**Background**
Owners of shops, workshops and apartment blocks bill three-phase supplies that are too large for a direct meter. Their distribution boards already hold external current transformers. They need a DIN rail three-phase energy meter that electricians can fit, seal and exchange.

**Goals**
- Meter a four-wire supply, 3 x 230/400 V, 50 Hz, from transformer secondaries of 1 A rated and 6 A maximum current. Keep running on any one phase.
- Take ten power wires up to 4 mm² (solid or seven-strand) and eleven signal wires up to 1.5 mm², for five pulse outputs and a looped RS485 bus.
- Show eight digits, page by hand and flash for testing. The transformer ratio is labelled on site and must stay legible and protected.
- Both wiring areas close and take 1.5 mm sealing wire. Opening the case must leave a trace.
- Come off the rail with only a screwdriver.

**Constraints**
- 50,000 a year; factory cost below 28 euros.
- Rail: EN 60715, 35 x 7.5 mm, lips 1 mm thick.
- Five modules at most (88 mm wide), up to 95 mm high and 65 mm deep in front of the rail. The face passes a 46 mm slot in the board's front plate; whatever lies beside the slot stays under 44 mm from the rail.
- Mass up to 500 g.
- A current circuit must never open inside the meter. It bears 120 A for 0.5 s.
- Double insulation, no earth: 6 kV impulse, and 4 kV AC from mains to signal wires.
- Own consumption up to 2.5 W; -25 to +55 °C.
- Face IP51 in its panel, terminals IP20. Plastic that carries or encloses live parts is flame class V0.

# The design

Heights (z) are measured from the rear plane of the case. The front of the rail's lips lies at z = 4 mm.

**1. What the brief loads**
- The current path carries 6 A for years and 120 A for 0.5 s, and may not open.
- For the 6 kV impulse I keep 5.5 mm between current circuits and other copper on the boards, and 7 mm between mains and signals.
- 500 g weighs 5 N. At about 30 mm in front of the rail it tilts the meter's top outward: 5 x 30 / 35 = 4.3 N on the upper lip.

**2. Ten power poles set the width**
One row at 8.5 mm pitch takes 76.5 mm between its outer poles. The solder holes are 2.3 mm, so 6.2 mm stays between them: 5.5 mm plus a 0.35 mm copper ring on each side. Four modules would save panel space, but leave 67 mm inside, a pitch of 6.7 mm and 4.4 mm between holes. That fails, so the case is 87.5 mm wide. The signal row has a 5.08 mm pitch. Two unused screw holes get plugs.

**3. Two boards, because wires and digits lie 40 mm apart**
Wires enter near z = 19; the display glass ends at z = 59. A single low board would put the digits down a shaft. A single high board would lift the terminals above the 40 mm shoulders. So a power board (83.6 x 76 mm) lies at z = 13 and a display board (82 x 40 mm) at z = 50. Two 2 x 5 headers join them, with 1 mm left between spacer and socket for tolerances. The pins enter 5 mm; fins on the housing reach 8 mm below the seam, so the halves line up first.

**4. A current path with nothing to open**
Shunts are cheaper than transformers, but would tie the metering chip to three current circuits and need three isolated channels. Each phase gets a small ring transformer, 1:2000, giving 3 mA at 6 A. Its primary is one copper wire, 1.6 mm thick: 6 / 2.01 = 3.0 A/mm². A fault warms it by about 9 K if no heat escapes. No fuse, switch or plug lies in the path.

The narrow place is the 9.3 mm of board between terminal and loop. Tracks 2.8 mm wide in 0.07 mm copper on both sides, not in the program yet, give 6 / 0.39 = 15 A/mm². If no heat escapes, a fault warms them by 9 x (15 / 3)² = 225 K, which melts solder. They rely on the thick metal at both ends to take the fault's heat, which must be worked out before release.

**5. Terminals that pull the wire up**
Plug-in terminals could be pulled under load and open a secondary. A screw bearing on the wire cuts strands. I use a rising cage: the screw stands on a fixed brass bar and draws a steel cage up under the wire.
- The main cage opens 3.6 mm and the entry is 2.7 mm wide; seven-strand 4 mm² measures about 2.56 mm.
- M3 at 0.5 N·m pulls about 0.5 / (0.2 x 0.003) = 830 N. That would bend a soft cage, so it must be case-hardened, which the program doesn't specify yet.
- The bar lies on the terminal body at both ends. The screwdriver's push passes through body and board into a ledge of the base.
- A tab under the cage closes the entry as it rises, so no wire slips beneath.

**6. Hooks above, latch below**
The 4.3 N pulls at the upper lip, so two fixed hooks, reaching 1.6 mm, take it. The latch sits at the lower lip. A spring arm moulded into the base would save two pieces, but would creep under constant load at 55 °C. A separate acetal latch with a steel spring keeps its force: about 10 N at rest and 15 N drawn back. Its 15° wedge tightens behind the lip and takes up the play.

**7. A seam above the wire mouths**
With the seam at z = 31.5, every wire mouth lies whole in the base, and the finished power board drops in from above. Six snaps close the case. Screws would cost time and add holes to seal. A film label across the seam betrays an opening.

**8. Covers under the front plate**
Each cover swings about 104° between nose and shoulder. Shut, it reaches z = 46, which is 42 mm from the rail. Two pawls stand 2.6 mm from the pivot, and crests at 2.9 mm must bow 0.3 mm to pass them, so the cover stays open or shut. A lug passes through a slot, and a dish in the cover bares its 1.8 mm hole for the sealing wire. Both covers are the same piece.

**9. The face**
The window is welded from behind. Each button has 0.3 mm of free play, then presses a bought switch by 0.25 mm. Light pipes bring up the two test lamps. A clear flap covers the ratio label.

**10. Supply and heat**
Diodes from all three phases feed a bought converter module, which avoids a custom transformer. At the rated 2 W, about 0.03 m² of wall at 8 W/m²K warms by 2 / 0.24 = 8 K, to 63 °C in a 55 °C panel. Whether that calls for vents depends on the converter's own heat, still to be calculated.

**Making**
- Injection moulding: base, housing, covers, window, buttons, light pipes and display carrier in PC V0; flap in PC; terminal bodies and plugs in PA6 V0; latch in acetal; transformer cups in PBT-GF30 V0. Walls are mostly 1.5 mm or less, with draft.
- Stamping and bending: cages in DC01 steel, contacts in tinned C260 brass. Bend radii follow the sheet.
- Cold heading and thread rolling: terminal screws in 23MnB4.
- Winding, then potting in polyurethane: the transformers, on nanocrystalline cores. Primary loops and pins are cut from tinned copper wire.
- Coiling: the latch spring in stainless steel 304. Die cutting: the polyester label.
- FR4 boards, reflowed, then selectively soldered.
- Bought: display glass, switches, headers, sockets and six 2.2 x 8 mm screws; also the converter module and the other electronics, which the program does not model.

**Assembly**
1. Put cages and screws into the terminal bodies from below; press the contacts in from behind.
2. Pot the transformers. Solder terminals, transformers, loops and headers to the power board.
3. Solder switches, sockets and display to the display board.
4. Fit window, light pipes, buttons and display board to the housing; drive four screws.
5. Put spring and latch into the base, then the power board with two screws.
6. Snap the housing on; the boards plug together.
7. Add plugs, flap and covers.
8. Test at high voltage, calibrate, and stick on the label.

**Check against the brief**
- Width: met, 87.6 of 88 mm over the label. Height: met, 86 of 95 mm. Depth: met, 59.2 of 65 mm with a button at its highest.
- Front plate: met; the nose is at most 44.7 mm high where it passes the 46 mm slot, and the shut covers reach 42 of 44 mm.
- Rail: met; recess 35.3 to 35.4 mm, hook slot 1.1 mm. The latch needs at most 1.9 mm of its 2.2 mm travel to let go, by screwdriver.
- Mass: to be weighed.
- Wires: ten and eleven poles, met. The signal entry, 1.8 mm wide for about 1.57 mm of seven-strand wire, is met; the power entry, 2.7 mm for about 2.56 mm, has no play left at the 2.7 mm that EN 60228 allows; it must be widened, then tested with wire at the top of its tolerance.
- Sealing wire: met, 1.8 mm hole for 1.5 mm. Trace of opening: to be tested on the label.
- Display: met, eight digits. Ratio label: met, under a clear flap. Paging and test lamps: buttons and light pipes are drawn, the lamps not; to be tested. Metering, pulse outputs and bus: to be tested.
- No opening in the current path: no fuse, switch or plug, but not shown until the tracks are proved. 120 A for 0.5 s: to be tested, above all on the tracks.
- Impulse and 4 kV: to be tested. Double insulation: creepage to be checked.
- Consumption: to be tested; the meter is rated at 2 W. Running on one phase and the temperature range: to be tested.
- IP20: met; the largest wire mouth is about 5.4 x 6.3 mm, against a 12 mm finger. IP51: to be tested.
- V0: met for the mouldings that carry or enclose live parts; to be tested for the potting resin and the bought parts.
- Cost: not costed; a sum at 50,000 a year against the 28 euros is owed. Snaps, one cover tool and the bought converter serve it.

Weak spots still open:
- Coring the flap's blind eyes from inside leaves two slits under its pivots, the larger about 0.45 x 1.8 mm. They and the 0.15 mm gaps round the buttons are the likeliest ways in for dust, and must be sealed if IP51 fails.
- On a 1 mm lip the wedge engages only 0.2 / tan 15° = 0.75 mm; if it slips in a pull test, its tip must be lowered.
- The converter's output may rise at light load, so the supply needs a bench trial before boards are ordered, and a base load if it does.

design.py (build123d, millimetres) builds the pieces and their assembly, and ends with product, the parts list, where each made piece names the folder of its shop programs. Its other words: bodies: what moves as one, the first standing still; joins: how the copies of a body hold; joints: a tree, each at 0 in the pose drawn; holds_by: the pair that keeps a setting, or hand, or load; stops: copies that meet at the end of a range; couples: gears, screws, belts and cables; followers: pushed along until they touch; springs: their two ends; order: each copy with the way it comes from, and how far; show: about six seconds of the product at work; stands: false if it is held, hung or bolted down; mounted: what a wall, door or bench holds; yearly: how many are made in a year; spec: the ratings, loads, sizes and flows of such a product; turn: leaves its place by turning; tools: tool points with their payload. Part 1 of 2:

FILE: design.py
from math import acos, asin, atan, cos, degrees, hypot, radians, sin, tan
from types import SimpleNamespace

from build123d import *


ADD, CUT, SIDES = Mode.ADD, Mode.SUBTRACT, (-1, 1)

# Case; the nose is to DIN 43880
WIDTH, LENGTH, HEIGHT, NOSE, NOSE_R = 87.5, 86, 62, 45, 3.5
FLOOR, SEAM, SHOULDER = 9.5, 31.5, 40
EDGE_R = 0.4
WALL, DRAFT, PLAY = 1.5, 0.6, 0.2
LAP = 1.5  # the halves overlap against dust
FIN_X, FIN_Y, FIN_T, FIN_W, FIN_L = 17, 26, 1.4, 1.7, 8  # fins line the halves up before the headers meet their sockets
CEILING = HEIGHT - WALL
NOSE_TOP = NOSE / 2 - (HEIGHT - SEAM) * tan(radians(DRAFT))
NOTCH, TONGUE, TONGUE_T, BARB, BARB_TOP, BARB_H, BARB_GAP = 8, 5, 1.35, 0.5, 28, 2.3, 0.15
LUG_T, LUG_L, LUG_H, SEAL_HOLE = 1.8, 6, 5.5, 1.8
LABEL_L, LABEL_H, LABEL_T, LABEL_R, LABEL_Y = 26.5, 21, 0.1, 2, -3

# Face
WINDOW_W, WINDOW_L = 42, 17
BUTTON_D, BUTTONS = 9, [(34.6, 5.25), (34.6, -5.25)]
LAMP_D, LAMPS = 3.6, [(-10, -17), (10, -17)]
WINDOW_RIM, WINDOW_T, WELD_RIDGE, LAMP_COLLAR = 1.5, 1, 0.3, 1.5  # behind the face
BUTTON_STROKE, BUTTON_PLAY, BUTTON_GAP, FLANGE_D = 0.25, 0.3, 0.15, 10
FIELD_X, FIELD_W, FIELD_TOP, FIELD_Z = -34.9, 13, 2.5, 58.5
FIELD_L = FIELD_TOP + NOSE / 2
FRAME_W, FRAME_L, FRAME_Y, FRAME_H, FRAME_RIB = 10, 18, -11.2, 1.5, 1
FLAP_R, FLAP_T, FLAP_RIB, FLAP_PIN, FLAP_NOTCH = 1.5, 1.1, 1.1, 1.6, 1.2
EYE_LEFT, EYE_RIGHT, EYE_CORE, NAIL_H = 0.55, 0.8, 1, 0.8  # the depths of the flap's blind eyes, and the gap for a fingernail
NIB_Y, NIB_Z, NIB_R, NIB, DIMPLE = -12, -1, 1.2, 0.15, 0.2  # its catches, from the pivot
FLAP_PIVOT = (FIELD_X, FIELD_TOP - FLAP_R - PLAY, HEIGHT - FLAP_R)
NOTCH_X = FIELD_X + FIELD_W / 2 + FLAP_NOTCH

# Terminal covers, sized from their pivots
COVER_W, COVER_L, COVER_R, COVER_TIP, COVER_T, COVER_SIDE = 87, 17, 2.9, 2.3, 1.2, 1.7
PIVOT_Y, PIVOT_Z, PIVOT_D, PIVOT_L = 25.6, SHOULDER + COVER_R + PLAY, 2, 0.8
POST_W, POST_R = 2.3, 1.5
POST_X = COVER_W / 2 - COVER_SIDE - PLAY - POST_W / 2
DISH_R, DISH_DEPTH, DISH_AT, SLOT_AT, SLOT_L = 26, 1.5, 11.5, 9.7, 8
COVER_SHUT = degrees(atan((COVER_R - COVER_TIP) / COVER_L) + acos((SHOULDER - PIVOT_Z) / hypot(COVER_L, COVER_R - COVER_TIP)))
TIP_R, HEEL_ANGLE, HEEL_BACK, HEEL_TOP = 2, -35, 0.6, -1.2
HEEL_FRONT = COVER_R * sin(radians(HEEL_ANGLE))
# A cover clicks open and shut on two pawls behind its heel. Each runs free in a groove but for a crest at either end, which the cover bows 0.3 to pass
PAWL_X, PAWL_W, PAWL_R, PAWL_ANGLE, PAWL_RAMP = 35, 2.5, 2.6, 60, 25
GROOVE = [(COVER_R, HEEL_ANGLE), (2.45, -10), (2.45, 30), (COVER_R, 50), (2.45, 65), (COVER_R, 90)]  # radius, and angle from below toward the nose

# Foot for the hat rail EN 60715, 35 x 7.5 with lips 1 thick
RAIL_Z, RAIL_RECESS, RAIL_SLOT, HOOK_REACH, HOOK_L = 4, 35.3, 1.1, 1.6, 10
HOOK_Z = RAIL_Z - RAIL_SLOT
LATCH_W, LATCH_NOSE, LATCH_Z, LATCH_T, LATCH_END, LATCH_TRAVEL = 13, 9, 1.5, 1.6, -40.2, 2.2
LATCH_REACH, LATCH_TIP, LATCH_WEDGE = 1.9, 2.8, 15
GUIDE_BOTTOM, GUIDE_TOP, CHANNEL = LATCH_Z - PLAY / 2, LATCH_Z + LATCH_T + PLAY, LATCH_NOSE + 2 * PLAY
GUIDE_W, GUIDE_L = 4, 6
WELL_W = (WIDTH - WALL - CHANNEL) / 2  # the floor steps down to the rail on both sides of the latch's channel
WELLS = [(s * (CHANNEL + WELL_W) / 2, 0) for s in SIDES]
SPRING_D, SPRING_WIRE, SPRING_FROM, SPRING_TO, SPRING_FREE = 6, 0.7, -33, -20.6, 16.5
SPRING_Z = FLOOR - PLAY - SPRING_D / 2

# Boards and what stands on them
BOARD_T, POWER_Z, DISPLAY_Z = 1.6, 13, 50
POWER_TOP, DISPLAY_TOP = POWER_Z + BOARD_T, DISPLAY_Z + BOARD_T
POWER_W, POWER_L, DISPLAY_W, DISPLAY_L = 83.6, 76, 82, 40
POWER_SCREWS = [(-37.5, -9.5), (37.5, 12.5)]
DISPLAY_SCREWS = [(-30, 15.5), (36.5, 15.5), (36.5, -15.5), (-20.5, -16)]
SCREW_D, SCREW_L, SCREW_HOLE, BOSS_D, PILOT_D, PILOT_DEPTH = 2.2, 8, 2.4, 4.8, 1.9, 7.5
GRID, HEADER_PIN, SOCKET_H, HEADERS = 2.54, 0.64, 8.5, [(-38, 11), (27.5, 11)]
HEADER_BODY, HEADER_PINS = (2 * GRID, 5 * GRID), [(i * GRID, j * GRID) for j in (2, 1, 0, -1, -2) for i in (-0.5, 0.5)]
STACK_GAP, PLUGGED = 1, 5  # the stacker's spacer stands short of the socket, for the tolerances of boards and case
LCD_W, LCD_L, LCD_T, LCD_Z = 45, 22, 2.8, 56.2
LCD_PINS = [(k * GRID, side * (LCD_L / 2 + 0.2)) for side in (-1, 1) for k in range(-6, 7)]
CARRIER_L, CARRIER_T, PEG_D = 20, 1.2, 1.5
PEGS = [(-LCD_W / 2 - 0.3, 7), (LCD_W / 2 + 0.3, -7)]
SWITCH_W, SWITCH_BODY, SWITCH_H, PLUNGER_D = 6, 3.5, 5, 3.5

# Rising-cage terminals: main for 4 mm2, auxiliary for 1.5 mm2
TERMINAL_Y, BAR_Z, FUNNEL, BODY_TOP = 35.5, 20.5, 30, SHOULDER - WALL - 0.3
BODY_FRONT, BAR_NOSE, BAR_GRIP, NECK_Z = 5.6, 4.3, 0.05, 17.5
MAIN = SimpleNamespace(pitch=8.5, places=10, hole=5.4, mouth=(5.6, 6.5), thread=3, lead=0.5, shank=13, head=5, head_h=2, slot=0.8, slot_h=0.8, cross=3.2, throat=4.4,
                       sheet=1, width=6, length=5.2, opening=3.6, entry=2.7, bar_w=3.4, bar_t=1.5, pin_w=1.5, reach=5.2, drill=2.3)
AUX = SimpleNamespace(pitch=5.08, places=15, hole=4, mouth=(3.9, 5), thread=2, lead=0.4, shank=12, head=3.4, head_h=1.6, slot=0.5, slot_h=0.8, cross=0, throat=2.8,
                      sheet=0.6, width=3.9, length=5, opening=2.8, entry=1.8, bar_w=2.4, bar_t=1.2, pin_w=1.2, reach=4.7, drill=1.9)
for kind in (MAIN, AUX):
    kind.x = [(k - (kind.places - 1) / 2) * kind.pitch for k in range(kind.places)]
    kind.bar_top, kind.mouth_z = BAR_Z + kind.bar_t, BAR_Z - kind.opening / 2
    kind.cage_top = kind.bar_top + 4.6 * kind.sheet
    kind.lip = kind.bar_top + kind.shank + kind.head_h + PLAY  # keeps the screw captive
    kind.guard_w, kind.guard_end = kind.entry - 2 * PLAY, BAR_Z - 2 * kind.opening + PLAY  # the guard shuts the entry under a raised cage
AUX_X, BLANK_X = AUX.x[:7] + AUX.x[9:11] + AUX.x[13:], AUX.x[11:13]
ROWS = {-1: (MAIN, MAIN.x), 1: (AUX, AUX_X)}
CATCH_X = [MAIN.x[k] for k in (1, 4, 8)]
LEAD_OUT = 1  # of leads under a board

# Current transformers 1 : 2000 and their one-turn primaries
CT_Y, CUP_D, CUP_H, CUP_BORE, CUP_WALL = -21, 13.4, 9, 2.4, 0.9
CORE_ID, CORE_OD, CORE_H, COIL_ID, COIL_OD, COIL_H = 6.4, 9.6, 4, 4.8, 10.8, 5.6
COIL_GAP, CT_PIN_D, CT_PIN_Z, SEAT_D, SEAT_Z, POT_Z = 1, 0.8, 1.5, 2.4, 4, 8.5
CT_PIN_L = CUP_H + BOARD_T + LEAD_OUT - CT_PIN_Z
CT_PIN_X, CT_PIN_Y = 3.2, 7  # in a bay of the cup, 5.5 clear of the primary's pad
CT_PINS = [(-s * CT_PIN_X, CT_PIN_Y) for s in SIDES]
LOOP_D, LOOP_R, LOOP_SPAN = 1.6, 2.5, 2 * MAIN.pitch
LOOP_H = CUP_H + LOOP_D / 2  # it lies on the cup
CT_X = MAIN.x[2::3]

# Holes for the leads of what is soldered in: (x, y, diameter)
MAIN_HOLES = [(x, MAIN.reach - TERMINAL_Y, MAIN.drill) for x in MAIN.x]
AUX_HOLES = [(x, TERMINAL_Y - AUX.reach, AUX.drill) for x in AUX_X]
LOOP_HOLES = [(x - back, CT_Y, LOOP_D + PLAY) for x in CT_X for back in (LOOP_SPAN, 0)]
CT_HOLES = [(x - u, CT_Y + v, CT_PIN_D + PLAY) for x in CT_X for u, v in CT_PINS]
HEADER_HOLES = [(x + u, y + v, 1) for x, y in HEADERS for u, v in HEADER_PINS]
LCD_HOLES = [(x, y, 0.7) for x, y in LCD_PINS]


def pad(z0, z1, size, *places, r=0, taper=DRAFT, on=Plane.XY, mode=ADD):
    """Extrudes a circle (diameter), rectangle (x, y) or polygon at each place from z0 to z1; its draft narrows it on the way."""
    with BuildPart(mode=Mode.PRIVATE) as block:
        with BuildSketch():
            if isinstance(size, list):
                Polygon(*size, align=None)
            elif not isinstance(size, tuple):
                Circle(size / 2)
            elif r:
                RectangleRounded(*size, r)
            else:
                Rectangle(*size)
        extrude(amount=abs(z1 - z0), taper=taper if abs(z1 - z0) > 2 else 0)
    add([on.location * Pos(x, y, z0) * Rot(Y=180 * (z1 < z0)) * block.part for x, y in places or [(0, 0)]], mode=mode)


def prism(x0, x1, *corners, mode=ADD):
    """Extrudes a polygon of (y, z) corners from x0 to x1."""
    with BuildSketch(Plane.YZ.offset(x0)) as side:
        Polygon(*corners, align=None)
    extrude(side.sketch, abs(x1 - x0), dir=(1 if x1 > x0 else -1, 0, 0), mode=mode)


def pin(x0, x1, y, z, d, ramp=0, mode=ADD):
    """A pin or cross hole from x0 to x1. At x1 it is slanted above (ramp 1) or below (-1) to snap into its eye."""
    with BuildPart(mode=Mode.PRIVATE) as rod:
        with BuildSketch(Plane((x0, y, z), z_dir=(x1 - x0, 0, 0))):
            Circle(d / 2)
        extrude(amount=abs(x1 - x0))
        if ramp:
            split(bisect_by=Plane((x1, y, z), z_dir=(1 if x1 > x0 else -1, 0, ramp)), keep=Keep.BOTTOM)
    add(rod.part, mode=mode)


def turned(*corners, mode=ADD):
    """Revolves a polygon of (radius, z) corners about Z."""
    with BuildSketch(Plane.XZ) as half:
        Polygon(*corners, align=None)
    revolve(half.sketch, Axis.Z, mode=mode)


def polar(r, angle):
    """(y, z) from a cover's pivot."""
    return r * sin(radians(angle)), -r * cos(radians(angle))


def top_edges(part, along):
    return part.edges().filter_by(along).group_by(Axis.Z)[-1]


def base_room():
    with BuildPart() as room:
        pad(SEAM, FLOOR + WALL, (WIDTH - 2 * WALL, LENGTH - 2 * WALL))
        pad(SEAM, SEAM - LAP, (WIDTH - WALL + 0.1, LENGTH - WALL + 0.1))
        pad(SEAM, POWER_TOP - 1, (WIDTH - 2 * WALL + 0.8, 10), (0, -TERMINAL_Y))  # room for the main terminal body to swell
        pad(FLOOR + WALL, RAIL_Z + WALL, (WELL_W - 2 * WALL, RAIL_RECESS), *WELLS)
    return room.part


def end_openings(s, mode):
    # Wire funnels and catch windows of the lower (-1) or upper (1) end wall
    kind, row = ROWS[s]
    pad(-s * LENGTH / 2, -s * (LENGTH / 2 - WALL - 0.6), kind.mouth, *[(x, kind.mouth_z) for x in row], taper=FUNNEL, on=Plane.XZ, mode=mode)
    pad(BARB_TOP, BARB_TOP - BARB_H - PLAY, (TONGUE + 2 * PLAY, 4 * WALL), *[(x, s * LENGTH / 2) for x in CATCH_X], taper=0, mode=mode)


def make_base():
    rail, room = RAIL_RECESS / 2, base_room()
    with BuildPart() as base:
        pad(SEAM, 0, (WIDTH, LENGTH), r=2 * EDGE_R)
        pad(0, FLOOR, (WIDTH - 2 * WALL - 0.6, LENGTH + 2), mode=CUT)
        pad(FLOOR, 0, (WELL_W, RAIL_RECESS + 2 * WALL + PLAY), *WELLS)
        add(room, mode=CUT)
        # Recess and fixed hooks for the hat rail EN 60715
        pad(0, RAIL_Z, (WIDTH + 2, RAIL_RECESS + 0.1), mode=CUT)
        for s in SIDES:
            end = WIDTH / 2 - EDGE_R
            prism(s * end, s * (end - HOOK_L), (rail + 1, 0), (rail + 1, HOOK_Z), (rail - 0.2, HOOK_Z), (rail - HOOK_REACH + 0.4, HOOK_Z - PLAY),
                  (rail - HOOK_REACH, HOOK_Z - 0.6), (rail - HOOK_REACH, 1), (rail - HOOK_REACH + 1, 0))
        # Spring seat, spring channel and guides of the latch
        pad(FLOOR, 0, (LATCH_W + 2 * (WALL + PLAY), WALL), (0, SPRING_FROM - WALL / 2))
        pad(FLOOR, 0, (GUIDE_W, GUIDE_L), *[(s * (CHANNEL + GUIDE_W) / 2, -rail - 0.5 - GUIDE_L / 2) for s in SIDES])
        stop = SPRING_TO - LATCH_TRAVEL
        pad(FLOOR, GUIDE_TOP, (1.8, stop - SPRING_FROM + 1), *[(s * (SPRING_D / 2 + PLAY + 0.9), (stop + SPRING_FROM - 1) / 2) for s in SIDES])
        pad(GUIDE_TOP, GUIDE_BOTTOM, (LATCH_W + 2 * PLAY, LENGTH / 2), (0, -LENGTH / 4), mode=CUT)
        # Wire funnels, windows for the catches and ledges under the terminals
        for s in SIDES:
            pad(FLOOR + WALL, POWER_Z, (WIDTH - WALL, 1.2), (0, s * TERMINAL_Y))
            end_openings(s, CUT)
        # Posts of the power board
        pad(RAIL_Z + WALL, POWER_Z, BOSS_D, *POWER_SCREWS)
        pad(POWER_Z, POWER_Z - PILOT_DEPTH, PILOT_D, *POWER_SCREWS, taper=0, mode=CUT)
    return base.part


def housing_room():
    with BuildPart() as room:
        pad(SEAM, CEILING, (WIDTH - 2 * WALL, NOSE - 2 * WALL))
        fillet(top_edges(room, Axis.X).sort_by(Axis.Y)[0], NOSE_R - WALL)
        pad(SEAM, SHOULDER - WALL, (WIDTH - 2 * WALL, LENGTH - 2 * WALL))
        pad(CEILING, FIELD_Z - WALL, (FIELD_W + 2 * WALL + 2, FIELD_L + 1), (FIELD_X - 1, FIELD_TOP + WALL - (FIELD_L + 1) / 2), mode=CUT)
        pad(CEILING, FIELD_Z - WALL, (4.6, 5), (NOTCH_X, FLAP_PIVOT[1]), mode=CUT)
        # The flap's two blind eyes are cored from below
        for end, s in ((FIELD_X - FIELD_W / 2 - EYE_LEFT, 1), (NOTCH_X + EYE_RIGHT, -1)):
            pad(FIELD_Z - WALL, FLAP_PIVOT[2], (EYE_CORE, FLAP_PIN + PLAY), (end + s * EYE_CORE / 2, FLAP_PIVOT[1]), taper=0)
            pin(end, end + s * EYE_CORE, *FLAP_PIVOT[1:], FLAP_PIN + PLAY)
    return room.part


def catch_notches(s, mode):
    """The room over the barbs: open to the shoulder at the lower end, hidden under the seam at the upper."""
    inner = LENGTH / 2 - WALL
    notch = [(e * x, s * y) for e in SIDES for x, y in ((TONGUE / 2 + PLAY, inner - 0.3), (NOTCH / 2 + 0.3, inner + 2))[::e]]
    pad(SHOULDER if s < 0 else SEAM, BARB_TOP - BARB_GAP, notch[::s], *[(x, 0) for x in CATCH_X], mode=mode)


def make_housing():
    inner, room = LENGTH / 2 - WALL, housing_room()
    back, down = polar(PAWL_R, PAWL_ANGLE)
    tip_y, tip_z = PIVOT_Y - back, PIVOT_Z + down
    pawl = [(tip_y, SHOULDER), (tip_y, tip_z), (tip_y - WALL, tip_z + WALL * tan(radians(PAWL_RAMP))), (tip_y - WALL, SHOULDER)]
    with BuildPart() as nose:
        pad(SEAM, HEIGHT, (WIDTH, NOSE))
        fillet(top_edges(nose, Axis.X).sort_by(Axis.Y)[0], NOSE_R)
        fillet(top_edges(nose, Axis.X).sort_by(Axis.Y)[-1], EDGE_R)
    with BuildPart() as fin:  # it stands on a wall at y = 0
        lap, end = SEAM - LAP + 0.1, SEAM - FIN_L
        pad(SHOULDER - WALL, lap, (FIN_T, FIN_W + 0.5), (0, (0.5 - FIN_W) / 2))
        pad(lap, end, (FIN_T - PLAY, FIN_W - 0.3), (0, -FIN_W / 2))
        prism(-FIN_T, FIN_T, (0, end), (0, end + 1.5), (-0.9, end), mode=CUT)
    with BuildPart() as housing:
        pad(SEAM, SHOULDER, (WIDTH, LENGTH), r=2 * EDGE_R)
        fillet(housing.edges().group_by(Axis.Z)[-1], EDGE_R)
        add(nose)
        add(room, mode=CUT)
        pad(SEAM, SEAM - LAP + 0.1, (WIDTH - WALL - 0.1, LENGTH - WALL - 0.1))
        pad(SEAM, SEAM - LAP, (WIDTH - 2 * WALL, LENGTH - 2 * WALL), mode=CUT)
        for s in SIDES:
            # Catches: tongues with barbs behind the base's wall
            pad(SHOULDER - WALL, SEAM, (NOTCH + 1, 2.2), *[(x, s * (inner - 0.35)) for x in CATCH_X])
            pad(SEAM, BARB_TOP - BARB_H, (TONGUE, TONGUE_T + BARB), *[(x, s * (inner + (BARB - TONGUE_T) / 2)) for x in CATCH_X])
            catch_notches(s, CUT)
            prism(CATCH_X[0] - TONGUE, CATCH_X[-1] + TONGUE, (s * (inner + BARB), BARB_TOP - 0.7), (s * (inner + BARB), BARB_TOP - BARB_H),
                  (s * (inner - 0.3), BARB_TOP - BARB_H), mode=CUT)
            # Sealing lug, and the two hinge posts and pawls of a cover
            with BuildPart() as lug:
                pad(SHOULDER, SHOULDER + LUG_H, (LUG_T, LUG_L), (0, s * TERMINAL_Y))
                fillet(top_edges(lug, Axis.X), 1.5)
                pin(-LUG_T, LUG_T, s * TERMINAL_Y, SHOULDER + LUG_H - SEAL_HOLE, SEAL_HOLE, mode=CUT)
            for e in SIDES:
                with BuildPart() as post:
                    pad(SHOULDER, PIVOT_Z + POST_R, (POST_W, 2 * POST_R), (e * POST_X, s * PIVOT_Y))
                    fillet(top_edges(post, Axis.X), POST_R - 0.1)
                    pin(e * POST_X, e * (COVER_W / 2 - COVER_SIDE + PIVOT_L), s * PIVOT_Y, PIVOT_Z, PIVOT_D - PLAY, ramp=1)
                prism(e * PAWL_X - PAWL_W / 2, e * PAWL_X + PAWL_W / 2, *[(s * y, z) for y, z in pawl])
                add([Pos(e * FIN_X, s * inner) * Rot(Z=90 - 90 * s) * fin.part, Pos(e * (WIDTH / 2 - WALL), s * FIN_Y) * Rot(Z=-90 * e) * fin.part])
        # Screwdriver holes, window, buttons and lamps
        for s, kind, row in ((-1, MAIN, MAIN.x), (1, AUX, AUX_X + BLANK_X)):
            pad(SHOULDER, SHOULDER - WALL, kind.hole, *[(x, s * TERMINAL_Y) for x in row], mode=CUT)
        pad(SHOULDER, SHOULDER - 0.2, 2.5, (0, -PIVOT_Y - 2.5), mode=CUT)  # only a dimple: the gate lies at the seam
        pad(HEIGHT, CEILING, (WINDOW_W, WINDOW_L), r=1, mode=CUT)
        pad(HEIGHT, CEILING, BUTTON_D + 2 * BUTTON_GAP, *BUTTONS, mode=CUT)
        pad(CEILING, CEILING - LAMP_COLLAR, LAMP_D + 2, *LAMPS)
        pad(HEIGHT, CEILING - LAMP_COLLAR, LAMP_D, *LAMPS, taper=0, mode=CUT)
        # Recess of the flap, with the frame for the ratio label
        pad(HEIGHT, FIELD_Z, (FIELD_W, FIELD_L), (FIELD_X, FIELD_TOP - FIELD_L / 2), mode=CUT)
        notch_l = 2 * (FLAP_R + PLAY)
        pad(HEIGHT, FLAP_PIVOT[2] - (FLAP_PIN + PLAY) / 2, (2 * FLAP_NOTCH, notch_l), (NOTCH_X - FLAP_NOTCH, FIELD_TOP - notch_l / 2), mode=CUT)
        pad(FIELD_Z, FLAP_PIVOT[2] - FLAP_R - PLAY / 2, (FLAP_RIB, FLAP_PIN), (FIELD_X - FIELD_W / 2 - EYE_LEFT + EYE_CORE + FLAP_RIB / 2, FLAP_PIVOT[1]))  # bears the flap's left hub
        with Locations(*[Vector(FLAP_PIVOT) + (s * (FIELD_W / 2 + DIMPLE - NIB_R), NIB_Y, NIB_Z) for s in SIDES]):
            Sphere(NIB_R, rotation=(0, 0, 90), mode=CUT)
        pad(FIELD_Z, FIELD_Z + FRAME_H, (FRAME_W, FRAME_L), (FIELD_X, FRAME_Y))
        pad(FIELD_Z, FIELD_Z + FRAME_H, (FRAME_W - 2 * FRAME_RIB, FRAME_L - 2 * FRAME_RIB), (FIELD_X, FRAME_Y), mode=CUT)
        # Bosses of the display board
        pad(CEILING, DISPLAY_TOP, BOSS_D, *DISPLAY_SCREWS)
        pad(DISPLAY_TOP, DISPLAY_TOP + PILOT_DEPTH, PILOT_D, *DISPLAY_SCREWS, taper=0, mode=CUT)
    return housing.part


def make_terminal_cover():
    """A wedge-shaped tray about its pivot; it stands along Z and is open toward -Y."""
    inside, half, lip = COVER_R - COVER_T, COVER_W / 2 - COVER_SIDE, COVER_L - 1.4
    heel = POST_X - POST_W / 2 - PLAY
    with BuildPart() as hollow:
        pad(COVER_R, -inside, (2 * half, lip + COVER_R), (0, (lip - COVER_R) / 2), on=Plane.XZ)
        fillet(hollow.edges().filter_by(Axis.X).group_by(Axis.Y)[-1].sort_by(Axis.Z)[-1], TIP_R - COVER_T)
        with Locations((0, COVER_R - DISH_DEPTH + DISH_R, DISH_AT)):
            Sphere(DISH_R + COVER_T, rotation=(0, 0, 90), mode=CUT)
        # The heel runs from post to post as a flat ledge with a straight edge
        prism(-heel, heel, (HEEL_FRONT, -COVER_R - 1), (HEEL_FRONT, HEEL_TOP), (HEEL_BACK, HEEL_TOP), (inside, inside), (inside, -COVER_R - 1), mode=CUT)
    with BuildPart() as dish:
        with Locations((0, COVER_R - DISH_DEPTH + DISH_R, DISH_AT)):
            Sphere(DISH_R, rotation=(0, 0, 90))
        split(bisect_by=Plane.XY.offset(lip), keep=Keep.BOTTOM)
    with BuildPart() as cover:
        with BuildSketch(Plane.YZ) as side:
            Polygon((-COVER_R, 0), (COVER_R, 0), (COVER_R, COVER_L), (COVER_R - COVER_TIP, COVER_L), align=None)
            fillet(side.vertices().group_by(Axis.Y)[-1].sort_by(Axis.X)[-1], TIP_R)
            Circle(COVER_R)  # round about the pivot underneath
        extrude(amount=COVER_W / 2, both=True)
        add([hollow, dish], mode=CUT)
        pad(-COVER_R, 0, (POST_W + 2 * PLAY, 2 * COVER_R + 1), *[(s * POST_X, 0) for s in SIDES], taper=0, mode=CUT)
        for s in SIDES:
            pin(s * POST_X, s * COVER_W / 2, 0, 0, PIVOT_D, mode=CUT)  # the eyes go through the cheeks
            prism(s * PAWL_X - PAWL_W / 2 - 2 * PLAY, s * PAWL_X + PAWL_W / 2 + 2 * PLAY, *[polar(*p) for p in GROOVE], (COVER_R, -COVER_R - 1), (HEEL_FRONT, -COVER_R - 1), mode=CUT)
        pad(SLOT_AT - SLOT_L / 2, SLOT_AT + SLOT_L / 2, (LUG_T + 0.8, 2 * COVER_R), taper=0, mode=CUT)
        pad(-inside, -inside - 0.1, 4.8, *[(s * x, 10.5) for s in SIDES for x in (11.5, 35.5)], on=Plane.XZ, mode=CUT)  # ejector pads
    return cover.part


def make_flap():
    """A clear lid about its pivot, which follows the round edge of the nose; its two ribs stand on the floor of the recess."""
    length, half, floor = FLAP_PIVOT[1] + NOSE_TOP, FIELD_W / 2 - PLAY, FIELD_Z - FLAP_PIVOT[2]
    with BuildPart() as flap:
        for inset, reach, mode in ((0, half, ADD), (FLAP_T, half - FLAP_RIB, CUT)):
            with BuildSketch(Plane.YZ) as side:
                Polygon((inset - length, -4), (0, -4), (0, FLAP_R - inset), (inset - length, FLAP_R - inset), align=None)
                fillet(side.vertices().group_by(Axis.Y)[-1].sort_by(Axis.X)[0], NOSE_R - inset)
                if mode == ADD:
                    Polygon((-length, floor), (NIB_Y, floor), (0, -FLAP_R), (0, FLAP_R), (-length, FLAP_R), align=None, mode=Mode.INTERSECT)
                Circle(FLAP_R - inset)
            extrude(amount=reach, both=True, mode=mode)
        pad(0, -FLAP_R, (2 * (half - FLAP_RIB), 2 * FLAP_R + 1), mode=CUT)
        pad(floor, floor + NAIL_H, (2 * (half - FLAP_RIB), 2 * NOSE_R), (0, -length), mode=CUT)
        # The long pivot goes in first, and the lid bows to let the ramped one in
        pin(half - FLAP_RIB, FIELD_W / 2 + FLAP_NOTCH + EYE_RIGHT - PLAY / 2, 0, 0, FLAP_PIN)
        pin(FLAP_RIB - half, PLAY - FIELD_W / 2 - EYE_LEFT, 0, 0, FLAP_PIN, ramp=-1)
        with BuildPart(mode=Mode.PRIVATE) as nib:
            with Locations((FIELD_W / 2 + NIB - NIB_R, NIB_Y, NIB_Z)):
                Sphere(NIB_R, rotation=(0, 0, 90))
            split(bisect_by=Plane.YZ.offset(half))
            mirror(about=Plane.YZ)
        add(nib.part)
    return flap.part


def make_window():
    """The top of its rim is z = 0."""
    with BuildPart() as window:
        pad(0, -WINDOW_T, (WINDOW_W + 2 * WINDOW_RIM, WINDOW_L + 2 * WINDOW_RIM), r=1)
        pad(0, WALL, (WINDOW_W - PLAY, WINDOW_L - PLAY), r=0.9)
        with BuildSketch():  # energy director, drawn before the weld flattens it
            RectangleRounded(WINDOW_W + 2.2, WINDOW_L + 2.2, 1.6)
            RectangleRounded(WINDOW_W + 1, WINDOW_L + 1, 1, mode=CUT)
        extrude(amount=WELD_RIDGE, taper=35)
    return window.part


def make_button():  # it rests on its switch, with play between its flange and the ceiling at z = 0
    r, rim, stem, flange = BUTTON_D / 2, FLANGE_D / 2, DISPLAY_TOP + SWITCH_H - CEILING, -BUTTON_PLAY
    with BuildPart() as button:
        with BuildSketch(Plane.XZ):
            with BuildLine():
                Polyline((0, WALL + 0.9), (0, stem), (1.1, stem), (1.2, 1), (r - 1.2, 0.8), (r - 1.1, flange - 1), (rim, flange - 1), (rim, flange), (r, flange), (r, WALL + 0.4))
                TangentArc((0, WALL + 0.9), (r, WALL + 0.4), tangent=(1, 0))
            make_face()
        revolve(axis=Axis.Z)
    return button.part


def make_light_pipe():  # it is trapped between the housing at z = 0 and the board, on which its hollow foot stands round the lamp
    r, foot = (LAMP_D - 0.1) / 2, DISPLAY_TOP + 0.1 - CEILING + LAMP_COLLAR
    with BuildPart() as pipe:
        turned((0, foot + 1.3), (1.15, foot + 1.3), (1.2, foot), (r + 0.4, foot), (r + 0.5, 0), (r, 0), (r, 2.2), (0, 2.2))
        fillet(pipe.edges().sort_by(Axis.Z)[-1], 0.4)
    return pipe.part


def make_blanking_plug():
    """Its top is z = 0."""
    r, seat, lip = (AUX.hole - PLAY) / 2, BODY_TOP - SHOULDER, AUX.lip - SHOULDER - 0.1
    back, hollow = AUX.throat / 2 - 0.15, 0.55
    with BuildPart() as plug:
        turned((hollow, seat), (r, seat), (r, -0.25), (r - 0.25, 0), (1.15, 0))
        for s in SIDES:  # legs that catch under the lip of an empty pole
            prism(-0.5, 0.5, *[(s * y, z) for y, z in ((hollow + 0.05, seat), (back, seat), (back, lip), (back + 0.45, lip), (back - 0.1, lip - 1.4), (hollow + 0.05, lip - 1.4))])
    return plug.part


def make_seal_label():
    with BuildPart() as label:
        pad(0, LABEL_T, (LABEL_L, LABEL_H), r=LABEL_R)
    return label.part


def make_rail_latch():  # its ramp rides over the lower lip of the hat rail EN 60715, and the spring drives its wedge behind the lip until that is tight
    tip, arm, barb = LATCH_REACH - RAIL_RECESS / 2, 1.5, LATCH_W / 2 + PLAY + 0.7
    front, root, catch, post = -RAIL_RECESS / 2 - 0.1, -23, SPRING_FROM - WALL, SPRING_TO + WALL / 2
    crest = LATCH_TIP + (tip - front) * tan(radians(LATCH_WEDGE))
    with BuildPart() as latch:
        with BuildSketch(Plane.XY.offset(LATCH_Z)):
            edge, neck = LATCH_W / 2, LATCH_W / 2 - arm - 1.1
            Polygon((0, front), (edge, front), (edge, catch), (barb, catch), (barb, catch - 0.5), (edge - 0.3, catch - 2.5),
                    (edge - arm, catch - 2.5), (edge - arm, root), (neck, root), (neck, LATCH_END), (0, LATCH_END), align=None)
            mirror(about=Plane.YZ)
            with Locations((0, LATCH_END + 3.4)):  # eye for a screwdriver, which comes in aslant and levers on the floor's edge
                RectangleRounded(5, 4, 0.5, mode=CUT)
        extrude(amount=LATCH_T)
        prism(-LATCH_NOSE / 2, LATCH_NOSE / 2, (post, crest), (front, crest), (tip, LATCH_TIP), (tip, LATCH_TIP - 0.5), (tip - 1.9, 0), (SPRING_TO, 0), (SPRING_TO - 1, LATCH_Z), (post, LATCH_Z))
        pad(HOOK_Z, SPRING_Z + SPRING_D / 2, (LATCH_NOSE, WALL), (0, post))
    return latch.part


def make_latch_spring():
    with BuildPart() as spring:
        pad(0, SPRING_TO - SPRING_FROM, SPRING_D, taper=0)
        Hole(SPRING_D / 2 - SPRING_WIRE)
    return spring.part


def screwdriver_holes(kind, mode):
    pad(kind.lip, BODY_TOP, kind.throat, *[(x, 0) for x in kind.x], taper=0, mode=mode)


def wire_entries(kind, mode):
    """Each goes on where the case's funnel ends, and is wider there."""
    places, flare = [(x, kind.mouth_z) for x in kind.x], BODY_FRONT + 1 - BAR_NOSE
    wider = 2 * flare * tan(radians(FUNNEL))
    pad(BAR_NOSE + flare, BAR_NOSE, (kind.entry + wider, kind.opening + wider), *places, taper=FUNNEL, on=Plane.XZ, mode=mode)
    pad(BAR_NOSE, BAR_NOSE - 1, (kind.entry, kind.opening), *places, on=Plane.XZ, mode=mode)


def bar_seats(kind, mode):
    """A contact is pressed in from behind, through the cage; its bar is gripped from both sides and above, and lies on the rear wall and on two ledges beside the entry."""
    leg, bend, half, roof = kind.reach - kind.bar_t / 2, 0.8 * kind.bar_t, kind.bar_w / 2 - BAR_GRIP, kind.bar_top - BAR_GRIP
    for x in kind.x:
        prism(x - half, x + half, (-BAR_NOSE, BAR_Z), (leg - bend, BAR_Z), (leg, BAR_Z - bend), (leg, roof), (-BAR_NOSE, roof), mode=mode)
    low, high = POWER_TOP - 1, kind.bar_top + 0.1
    pad(-leg - 4, 0.1 - leg, (kind.bar_w + 0.3, high - low), *[(x, (low + high) / 2) for x in kind.x], on=Plane.XZ, mode=mode)


def terminal_body(kind):
    """A strip with a pocket for each pole, which takes cage and screw from below; wires come from -Y."""
    poles, wall = [(x, 0) for x in kind.x], 1
    deep, bore = kind.length + 2 * PLAY, kind.head + PLAY
    long, guard = kind.x[-1] * 2 + kind.width + 1.8, kind.length / 2 + 1.5 * kind.sheet + PLAY
    roof, back = kind.cage_top + kind.opening + PLAY, kind.reach + kind.bar_t / 2 + wall
    with BuildPart() as body:
        pad(POWER_TOP, roof + wall, (long, deep + 2 * wall))
        if kind is MAIN:  # room for a foot and a tower to each pole
            pad(POWER_TOP, kind.bar_top + wall, (kind.width, back + BODY_FRONT), *[(x, (back - BODY_FRONT) / 2) for x in kind.x])
            pad(roof + wall, BODY_TOP, bore + 2 * wall, *poles)
        else:
            pad(POWER_TOP, kind.bar_top + wall, (long, back + BODY_FRONT), (0, (back - BODY_FRONT) / 2))
            pad(roof + wall, BODY_TOP, (long - 0.4, bore + 2 * wall), r=wall)
        pad(POWER_TOP, roof, (kind.width + 0.55, kind.length + 0.55), *poles, mode=CUT)
        pad(POWER_TOP, BAR_Z, (kind.entry + 0.15, guard + 0.1), *[(x, -guard / 2 - 0.05) for x in kind.x], mode=CUT)
        pad(roof, kind.lip, bore + PLAY, *poles, mode=CUT)
        screwdriver_holes(kind, CUT)
        wire_entries(kind, CUT)
        bar_seats(kind, CUT)
    return body.part


def cage_path(kind):
    """Corners (x, z) of the middle of a cage's strip, wide open: its ends overlap on top and the outer one is folded back, so the screw goes through three layers."""
    t = kind.sheet
    x, low, inner = (kind.width - t) / 2, BAR_Z - kind.opening - t / 2, kind.bar_top + t / 2
    middle, top = inner + 1.5 * t, kind.cage_top - t / 2
    return [(x - t / 2 - 0.05, inner), (-x, inner), (-x, low), (x, low), (x, middle), (-x, middle), (-x, top), (x + t / 2, top)]


def strip(plane, width, t, radius, *corners):
    """A bent strip of thickness t along corners in the plane, as wide to both sides of it."""
    with BuildSketch(plane) as side:
        with BuildLine() as middle:
            FilletPolyline(*corners, radius=radius)
        trace(middle.line, t)
    extrude(side.sketch, amount=width / 2, both=True)


def cage(kind):
    """A guard hangs from the front of its floor, past the board's edge."""
    t, path = kind.sheet, cage_path(kind)
    front, low = -kind.length / 2 - t, path[2][1]
    with BuildPart() as part:
        strip(Plane.XZ, kind.length, t, t, *path)
        strip(Plane.YZ, kind.guard_w, t, t, (0, low), (front, low), (front, kind.guard_end))
        pad(kind.bar_top - t / 2, kind.cage_top, kind.thread, taper=0, mode=CUT)
    return part.part


def contact(kind):
    """The bar lies through the cage; its leg ends in a solder pin."""
    t, z = kind.bar_t, BAR_Z + kind.bar_t / 2
    with BuildPart() as part:
        strip(Plane.YZ, kind.bar_w, t, 1.3 * t, (-BAR_NOSE, z), (kind.reach, z), (kind.reach, NECK_Z))
        pad(NECK_Z, POWER_Z - LEAD_OUT, (kind.pin_w, t), (0, kind.reach), taper=0)
    return part.part


def terminal_screw(kind):
    """Its tip stands on z = 0."""
    top = kind.shank + kind.head_h
    with BuildPart() as screw:
        turned((0, 0), (kind.thread / 2, 0), (kind.thread / 2, kind.shank), (kind.head / 2, kind.shank), (kind.head / 2, top), (0, top))
        fillet(screw.edges().sort_by(Axis.Z)[-1], kind.head_h / 4)
        pad(top, top - kind.slot_h, (kind.head, kind.slot), mode=CUT)
        if kind.cross:
            for arms in ((kind.cross, kind.slot), (kind.slot, kind.cross)):
                pad(top, top - 0.7 * kind.head_h, arms, mode=CUT)
    return screw.part


def make_main_body():
    return terminal_body(MAIN)


def make_main_cage():
    return cage(MAIN)


def make_main_contact():
    return contact(MAIN)


def make_main_screw():
    return terminal_screw(MAIN)


def make_aux_body():
    return terminal_body(AUX)


def make_aux_cage():
    return cage(AUX)


def make_aux_contact():
    return contact(AUX)


def make_aux_screw():
    return terminal_screw(AUX)


def cup_outline(z0, z1, inset, taper=DRAFT, mode=ADD):
    """A round with a bay for the pins."""
    r = 1 + CUP_WALL - inset
    pad(z0, z1, CUP_D - 2 * inset, taper=taper, mode=mode)
    pad(z0, z1, (2 * (CT_PIN_X + r), CT_PIN_Y + r), (0, (CT_PIN_Y + r) / 2), r=r, taper=taper, mode=mode)


def make_ct_cup():
    """Open side up, as it is filled; the pins stand in two seats, and the bore is countersunk for the bend of the primary."""
    with BuildPart() as cup:
        cup_outline(CUP_H, 0, 0)
        cup_outline(CUP_H, CUP_WALL, CUP_WALL, mode=CUT)
        pad(CUP_WALL, CUP_H, CUP_BORE + 2 * CUP_WALL + PLAY)
        turned((0, 0), (LOOP_R, 0), (CUP_BORE / 2, 0.65), (CUP_BORE / 2 - 0.1, CUP_H), (0, CUP_H), mode=CUT)
        pad(CUP_WALL, SEAT_Z, SEAT_D, *CT_PINS)
        pad(SEAT_Z, CT_PIN_Z, CT_PIN_D + 0.02, *CT_PINS, taper=0, mode=CUT)
    return cup.part


def make_ct_core():
    low = CUP_WALL + (COIL_H - CORE_H) / 2
    with BuildPart() as core:
        pad(low, low + CORE_H, CORE_OD, taper=0)
        Hole(CORE_ID / 2)
    return core.part


def make_ct_winding():
    with BuildPart() as winding:
        pad(CUP_WALL, CUP_WALL + COIL_H, COIL_OD, taper=0)
        Hole(COIL_ID / 2)
        # Its two ends are wound round the pins
        pad(SEAT_Z + 1, SEAT_Z + 2, (0.5, 3), *[(x, y - 1.5) for x, y in CT_PINS])
        pad(SEAT_Z + 1, SEAT_Z + 2, CT_PIN_D + 0.7, *CT_PINS)
        pad(SEAT_Z, POT_Z, CT_PIN_D + 0.02, *CT_PINS, taper=0, mode=CUT)
        add(make_ct_core(), mode=CUT)
        pad(CUP_WALL + COIL_H / 2, CUP_H, (COIL_GAP, (CORE_OD - CORE_ID) / 2 - PLAY), (0, (CORE_OD + CORE_ID) / 4), taper=0, mode=CUT)  # between first and last turn
    return winding.part


def make_ct_pin():
    with BuildPart() as lead:
        pad(0, CT_PIN_L, CT_PIN_D, taper=0)
    return lead.part


def make_ct_potting():
    inside = [make_ct_cup(), make_ct_core(), make_ct_winding()]
    with BuildPart() as potting:
        cup_outline(CUP_WALL, POT_Z, 0.3, taper=0)
        Hole(CUP_BORE / 2 + 0.3)
        add(inside, mode=CUT)
        pad(CT_PIN_Z, POT_Z, CT_PIN_D + 0.02, *CT_PINS, taper=0, mode=CUT)
    return potting.part


def make_primary_loop():
    """The board's top is z = 0."""
    foot = -BOARD_T - LEAD_OUT
    with BuildPart() as loop:
        with BuildLine():
            FilletPolyline((0, 0, foot), (0, 0, LOOP_H), (-LOOP_SPAN, 0, LOOP_H), (-LOOP_SPAN, 0, foot), radius=LOOP_R)
        with BuildSketch(Plane.XY.offset(foot)):
            Circle(LOOP_D / 2)
        sweep()
    return loop.part


def board(size, holes):
    with BuildPart() as bare:
        with BuildSketch():
            RectangleRounded(*size, 1)
            for x, y, d in holes:
                with Locations((x, y)):
                    Circle(d / 2, mode=CUT)
        extrude(amount=BOARD_T)
    return bare.part


def make_power_board():
    return board((POWER_W, POWER_L), MAIN_HOLES + AUX_HOLES + LOOP_HOLES + CT_HOLES + HEADER_HOLES + [(*at, SCREW_HOLE) for at in POWER_SCREWS])


def make_display_board():
    return board((DISPLAY_W, DISPLAY_L), HEADER_HOLES + LCD_HOLES + [(*at, PEG_D) for at in PEGS] + [(*at, SCREW_HOLE) for at in DISPLAY_SCREWS])


def make_lcd_carrier():
    """A bridge over the chips, held down by the soldered glass; the board's top is z = 0."""
    deck, leg = LCD_Z - DISPLAY_TOP, 1.6
    with BuildPart() as carrier:
        pad(0, deck + 1.5, (LCD_W + 2.4, CARRIER_L))
        pad(0, deck - CARRIER_T, (LCD_W + 2.4 - 2 * leg - 0.6, CARRIER_L + 2), mode=CUT)
        pad(deck, deck + 1.5, (LCD_W + PLAY, CARRIER_L + 2), mode=CUT)
        pad(0, -BOARD_T, PEG_D - PLAY, *PEGS)
    return carrier.part


def make_lcd():
    with BuildPart() as lcd:
        pad(0, LCD_T, (LCD_W, LCD_L), taper=0)
        pad(LCD_T / 2, DISPLAY_Z - LEAD_OUT - LCD_Z, 0.5, *LCD_PINS, taper=0)
    return lcd.part


def make_header():
    """A board stacker; the power board's top is z = 0."""
    top = DISPLAY_Z - SOCKET_H - STACK_GAP - POWER_TOP
    with BuildPart() as header:
        for z in (0, top - GRID):
            pad(z, z + GRID, HEADER_BODY, taper=0)
        pad(-BOARD_T - LEAD_OUT, top + STACK_GAP + PLUGGED, HEADER_PIN, *HEADER_PINS, taper=0)
    return header.part


def make_socket():
    """It hangs under z = 0."""
    with BuildPart() as socket:
        pad(0, -SOCKET_H, HEADER_BODY, taper=0)
        pad(0, BOARD_T + LEAD_OUT, HEADER_PIN, *HEADER_PINS, taper=0)
        pad(-SOCKET_H, -2, HEADER_PIN - 0.02, *HEADER_PINS, taper=0, mode=CUT)
    return socket.part


def make_switch():
    with BuildPart() as switch:
        pad(0, SWITCH_BODY, (SWITCH_W, SWITCH_W), taper=0)
        pad(0, 0.3, (0.7, SWITCH_W + 3), (-2.25, 0), (2.25, 0))
        pad(SWITCH_BODY, 1 - BUTTON_STROKE, PLUNGER_D + 0.1, taper=0, mode=CUT)
    return switch.part


def make_switch_plunger():
    with BuildPart() as plunger:
        pad(1, SWITCH_H, PLUNGER_D, taper=0)
    return plunger.part


def make_board_screw():
    with BuildPart() as screw:
        turned((0, -SCREW_L), (0.2, -SCREW_L), (SCREW_D / 2, 1.75 - SCREW_L), (SCREW_D / 2, 0), (2.1, 0), (2.1, 1.05), (1.4, 1.8), (0, 1.8))
    return screw.part


if __name__ == "__main__":
    main = [Pos(x, -TERMINAL_Y) for x in MAIN.x]
    aux = [Pos(x, TERMINAL_Y) * Rot(Z=180) for x in AUX_X]
    cts = [Pos(x, CT_Y, POWER_TOP + CUP_H) * Rot(Y=180) for x in CT_X]
    cover, screw = make_terminal_cover(), make_board_screw()

    def copies(piece, places):
        return [place * piece for place in places]

    def at(points, z):
        return [Pos(x, y, z) for x, y in points]

    assembly = Compound(children=[
        make_base(),  # Base-1
        make_housing(),  # Housing-1
        Pos(0, -PIVOT_Y, PIVOT_Z) * cover,  # Terminal cover-1
        Pos(0, PIVOT_Y, PIVOT_Z) * Rot(Z=180) * cover,  # Terminal cover-2
        Pos(FLAP_PIVOT) * make_flap(),  # Flap-1
        Pos(Z=CEILING - WELD_RIDGE) * make_window(),  # Window-1
        *copies(make_button(), at(BUTTONS, CEILING)),  # Button
        *copies(make_light_pipe(), at(LAMPS, CEILING - LAMP_COLLAR)),  # Light pipe
        *copies(make_blanking_plug(), at([(x, TERMINAL_Y) for x in BLANK_X], SHOULDER)),  # Blanking plug
        Plane((-WIDTH / 2, LABEL_Y, SEAM), x_dir=(0, -1, 0), z_dir=(-1, 0, 0)).location * make_seal_label(),  # Seal label-1
        make_rail_latch(),  # Rail latch-1
        Pos(0, SPRING_FROM, SPRING_Z) * Rot(X=-90) * make_latch_spring(),  # Latch spring-1
        Pos(Z=POWER_Z) * make_power_board(),  # Power board-1
        Pos(Y=-TERMINAL_Y) * make_main_body(),  # Main terminal body-1
        *copies(make_main_cage(), main),  # Main cage
        *copies(make_main_contact(), main),  # Main contact
        *copies(Pos(Z=MAIN.bar_top) * make_main_screw(), main),  # Main screw
        Pos(Y=TERMINAL_Y) * Rot(Z=180) * make_aux_body(),  # Aux terminal body-1
        *copies(make_aux_cage(), aux),  # Aux cage
        *copies(make_aux_contact(), aux),  # Aux contact
        *copies(Pos(Z=AUX.bar_top) * Rot(Z=90) * make_aux_screw(), aux),  # Aux screw
        *copies(make_ct_cup(), cts),  # CT cup
        *copies(make_ct_core(), cts),  # CT core
        *copies(make_ct_winding(), cts),  # CT winding
        *copies(make_ct_potting(), cts),  # CT potting
        *copies(make_ct_pin(), [ct * place for ct in cts for place in at(CT_PINS, CT_PIN_Z)]),  # CT pin
        *copies(make_primary_loop(), at([(x, CT_Y) for x in CT_X], POWER_TOP)),  # Primary loop
        *copies(make_header(), at(HEADERS, POWER_TOP)),  # Header
        Pos(Z=DISPLAY_Z) * make_display_board(),  # Display board-1
        *copies(make_socket(), at(HEADERS, DISPLAY_Z)),  # Socket
        Pos(Z=DISPLAY_TOP) * make_lcd_carrier(),  # LCD carrier-1
        Pos(Z=LCD_Z) * make_lcd(),  # LCD-1
        *copies(make_switch(), at(BUTTONS, DISPLAY_TOP)),  # Switch
        *copies(make_switch_plunger(), at(BUTTONS, DISPLAY_TOP)),  # Switch plunger
        *copies(screw, at(POWER_SCREWS, POWER_TOP) + [place * Rot(X=180) for place in at(DISPLAY_SCREWS, DISPLAY_Z)]),  # Board screw
    ])


def named(piece, count, first=1):
    return [f"{piece}-{k}" for k in range(first, first + count)]


def made(folder, material, finish, **more):
    return {"folder": folder, "material": material, "finish": finish, **more}


def put(*what, way=(0, 0, 1), travel=30):
    return {"put": list(what), "from": list(way), "travel": travel}


def terminal_strip(name, count, back):
    return {"group": name, "steps": [
        {"put": named(f"{name} cage", count)}, put(*named(f"{name} screw", count), travel=15), put(f"{name} terminal body-1"),
        put(*named(f"{name} contact", count), way=(0, back, 0), travel=15)]}


def transformer(k):
    return {"group": f"CT {k}", "steps": [
        {"group": f"coil {k}", "steps": [{"put": [f"CT core-{k}"]}, {"put": [f"CT winding-{k}"], "in_place": "wound"}]},
        {"put": [f"CT cup-{k}"]}, put(*named("CT pin", 2, 2 * k - 1), way=DOWN), put(f"@coil {k}", way=DOWN), {"put": [f"CT potting-{k}"], "in_place": "poured"}]}


GREY, DOWN = "#d9dad8 plastic", (0, 0, -1)
POLES = [(name, k, kind, (x, y, BAR_Z)) for name, kind, row, y in (("Main", MAIN, MAIN.x, -TERMINAL_Y), ("Aux", AUX, AUX_X, TERMINAL_Y)) for k, x in enumerate(row, 1)]
COVERS = [("lower cover", "Terminal cover-1", 1), ("upper cover", "Terminal cover-2", -1)]
COVER_OPEN = -degrees(asin((PIVOT_Y - COVER_R - NOSE_TOP) / COVER_L))
FLAP_OPEN = 2 * degrees(atan((FLAP_R + PLAY) / FLAP_R))
TACT = "tactile switch 6 x 6 x 5, 12 V 50 mA, 1.6 N"

product = {
    "name": "DIN rail three-phase energy meter",
    "yearly": 50000,
    "pieces": {
        "Base": made("base", "PC V0", GREY),
        "Housing": made("housing", "PC V0", GREY),
        "Terminal cover": made("terminal_cover", "PC V0", GREY),
        "Flap": made("flap", "PC", "clear"),
        "Window": made("window", "PC V0", "clear"),
        "Button": made("button", "PC V0", GREY),
        "Light pipe": made("light_pipe", "PC V0", "clear"),
        "Blanking plug": made("blanking_plug", "PA6 V0", GREY),
        "Seal label": made("seal_label", "polyester film", "#dcc0a8 plastic"),
        "Rail latch": made("rail_latch", "acetal (POM)", GREY),
        "Latch spring": made("latch_spring", "stainless steel 304", "stainless steel"),  # hard-drawn spring wire
        "Power board": made("power_board", "FR4", "green plastic"),
        "Display board": made("display_board", "FR4", "black plastic"),
        **{f"{name} {part}": made(f"{name.lower()}_{part.split()[-1]}", material, finish, **more) for name, kind in (("Main", MAIN), ("Aux", AUX)) for part, material, finish, more in (
            ("terminal body", "PA6 V0", "#1f6b3a plastic", {}),
            ("cage", "steel DC01", "zinc steel", {"threads": [{"male": False, "d": kind.thread, "pitch": kind.lead, "from": [0, 0, kind.cage_top], "to": [0, 0, kind.bar_top]}]}),
            ("contact", "brass C260", "tin", {}),
            ("screw", "bolt steel 23MnB4", "zinc steel", {"threads": [{"male": True, "d": kind.thread, "pitch": kind.lead, "from": [0, 0, 0], "to": [0, 0, kind.shank - 1]}]}))},
        "CT cup": made("ct_cup", "PBT-GF30 V0", "black plastic"),
        "CT core": made("ct_core", "nanocrystalline iron ribbon", "steel"),
        "CT winding": made("ct_winding", "copper winding", "copper"),
        "CT potting": made("ct_potting", "cast polyurethane", "black plastic"),
        "CT pin": made("ct_pin", "copper ETP", "tin"),
        "Primary loop": made("primary_loop", "copper ETP", "tin"),
        "LCD carrier": made("lcd_carrier", "PC V0", "black plastic"),
        "LCD": {"bought": "LCD glass, 8 digits, 26 pins, 3 V", "material": "glass", "finish": "#0c1a10 paint", "grams": 7},
        "Header": {"bought": "board stacker 2 x 5, pitch 2.54, 3 A", "finish": "black plastic", "grams": 1.9},
        "Socket": {"bought": "socket strip 2 x 5, pitch 2.54, 3 A", "finish": "black plastic", "grams": 0.9},
        "Switch": {"bought": TACT, "finish": "black plastic", "grams": 0.2},
        "Switch plunger": {"bought": TACT, "finish": "black plastic", "grams": 0.05},
        "Board screw": {"bought": f"TAPPING {SCREW_D}x{SCREW_L}"},
    },
    "bodies": {
        "case": ["Base-1"], "flap": ["Flap-1"], "latch": ["Rail latch-1"],
        **{name: [copy] for name, copy, _ in COVERS},
        **{f"{name} {k}": [f"{piece}-{k}"] for k in (1, 2) for name, piece in (("button", "Button"), ("key", "Switch plunger"))},
        **{f"{name} {part} {k}": [f"{name} {part}-{k}"] for name, k, *_ in POLES for part in ("screw", "cage")},
    },
    "joins": [
        ["Housing-1", "Base-1", "snap"], ["Window-1", "Housing-1", "weld"], ["Seal label-1", "Base-1", "glue"], ["Seal label-1", "Housing-1", "glue"],
        *[[copy, "Aux terminal body-1", "snap"] for copy in named("Blanking plug", 2)],
        *[[f"{name} contact-{k}", f"{name} terminal body-1", "press"] for name, k, *_ in POLES],
        *[[f"{name} contact-{k}", "Power board-1", "solder"] for name, k, *_ in POLES],
        *[[copy, "Power board-1", "solder"] for copy in named("CT pin", 6) + named("Primary loop", 3) + named("Header", 2)],
        *[[f"CT potting-{k}", f"CT {part}-{k}", "glue"] for k in (1, 2, 3) for part in ("cup", "winding")],  # the resin is poured and sets there
        *[[f"CT core-{k}", f"CT winding-{k}", "glue"] for k in (1, 2, 3)],  # the wire is wound on the core, and the resin soaks both
        *[[copy, f"CT {part}-{k // 2 + 1}", how] for k, copy in enumerate(named("CT pin", 6)) for part, how in (("winding", "solder"), ("potting", "glue"))],
        *[[copy, "Display board-1", "solder"] for copy in ["LCD-1"] + named("Socket", 2) + named("Switch", 2)],
        ["Rail latch-1", "Base-1", "snap"], *[[copy, "Housing-1", "snap"] for copy in named("Terminal cover", 2) + ["Flap-1"]],
        *[[f"Header-{k}", f"Socket-{k}", "press"] for k in (1, 2)],  # plugged into sprung contacts
    ],
    "joints": [
        *[{"name": name, "type": "hinge", "on": "case", "moves": name, "at": [0, -s * PIVOT_Y, PIVOT_Z], "axis": [s, 0, 0], "range": [COVER_OPEN, COVER_SHUT],
           "holds_by": [copy, "Housing-1"]} for name, copy, s in COVERS],
        {"name": "flap", "type": "hinge", "on": "case", "moves": "flap", "at": FLAP_PIVOT, "axis": [-1, 0, 0], "range": [0, FLAP_OPEN],
         "holds_by": ["Flap-1", "Housing-1"]},  # two nibs click into dimples and hold it shut; open, the hand holds it
        {"name": "latch", "type": "slide", "on": "case", "moves": "latch", "at": [0, SPRING_TO, HOOK_Z], "axis": [0, -1, 0], "range": [0, LATCH_TRAVEL]},
        *[{"name": f"{name} {k}", "type": "slide", "on": "case", "moves": f"{name} {k}", "at": [x, y, CEILING], "axis": DOWN, "range": [-play, BUTTON_STROKE]}
          for k, (x, y) in enumerate(BUTTONS, 1) for name, play in (("button", BUTTON_PLAY), ("key", 0))],
        *[{"name": f"{name} {part} {k}", "type": how, "on": "case", "moves": f"{name} {part} {k}", "at": place, "axis": axis, "range": [0, end]} for name, k, kind, place in POLES
          for part, how, axis, end in (("screw", "hinge", DOWN, 360 * kind.opening / kind.lead), ("cage", "slide", (0, 0, 1), kind.opening))],  # undone further, a screw rises to its lip
    ],
    "couples": [{"follows": f"{name} cage {k}", "drive": f"{name} screw {k}", "ratio": kind.lead / 360, "between": [f"{name} cage-{k}", f"{name} screw-{k}"]} for name, k, kind, _ in POLES],
    "followers": [{"joint": f"key {k}", "between": [f"Switch plunger-{k}", f"Button-{k}"], "toward": -1} for k in (1, 2)],
    "stops": [
        *[{"joint": name, "at": end, "between": [copy, "Housing-1"]} for name, copy, _ in COVERS for end in (COVER_OPEN, COVER_SHUT)],
        *[{"joint": "flap", "at": end, "between": ["Flap-1", "Housing-1"]} for end in (0, FLAP_OPEN)],
        *[{"joint": "latch", "at": end, "between": ["Rail latch-1", "Base-1"]} for end in (0, LATCH_TRAVEL)],
        *[{"joint": f"button {k}", "at": -BUTTON_PLAY, "between": [f"Button-{k}", "Housing-1"]} for k in (1, 2)],
        *[{"joint": f"key {k}", "at": BUTTON_STROKE, "between": [f"Switch plunger-{k}", f"Switch-{k}"]} for k in (1, 2)],
        *[{"joint": f"{name} cage {k}", "at": end, "between": [f"{name} cage-{k}", f"{name} contact-{k}"]} for name, k, kind, _ in POLES for end in (0, kind.opening)],
    ],
    "springs": [{"copy": "Latch spring-1", "from": ["case", [0, SPRING_FROM, SPRING_Z]], "to": ["latch", [0, SPRING_TO, SPRING_Z]]}],
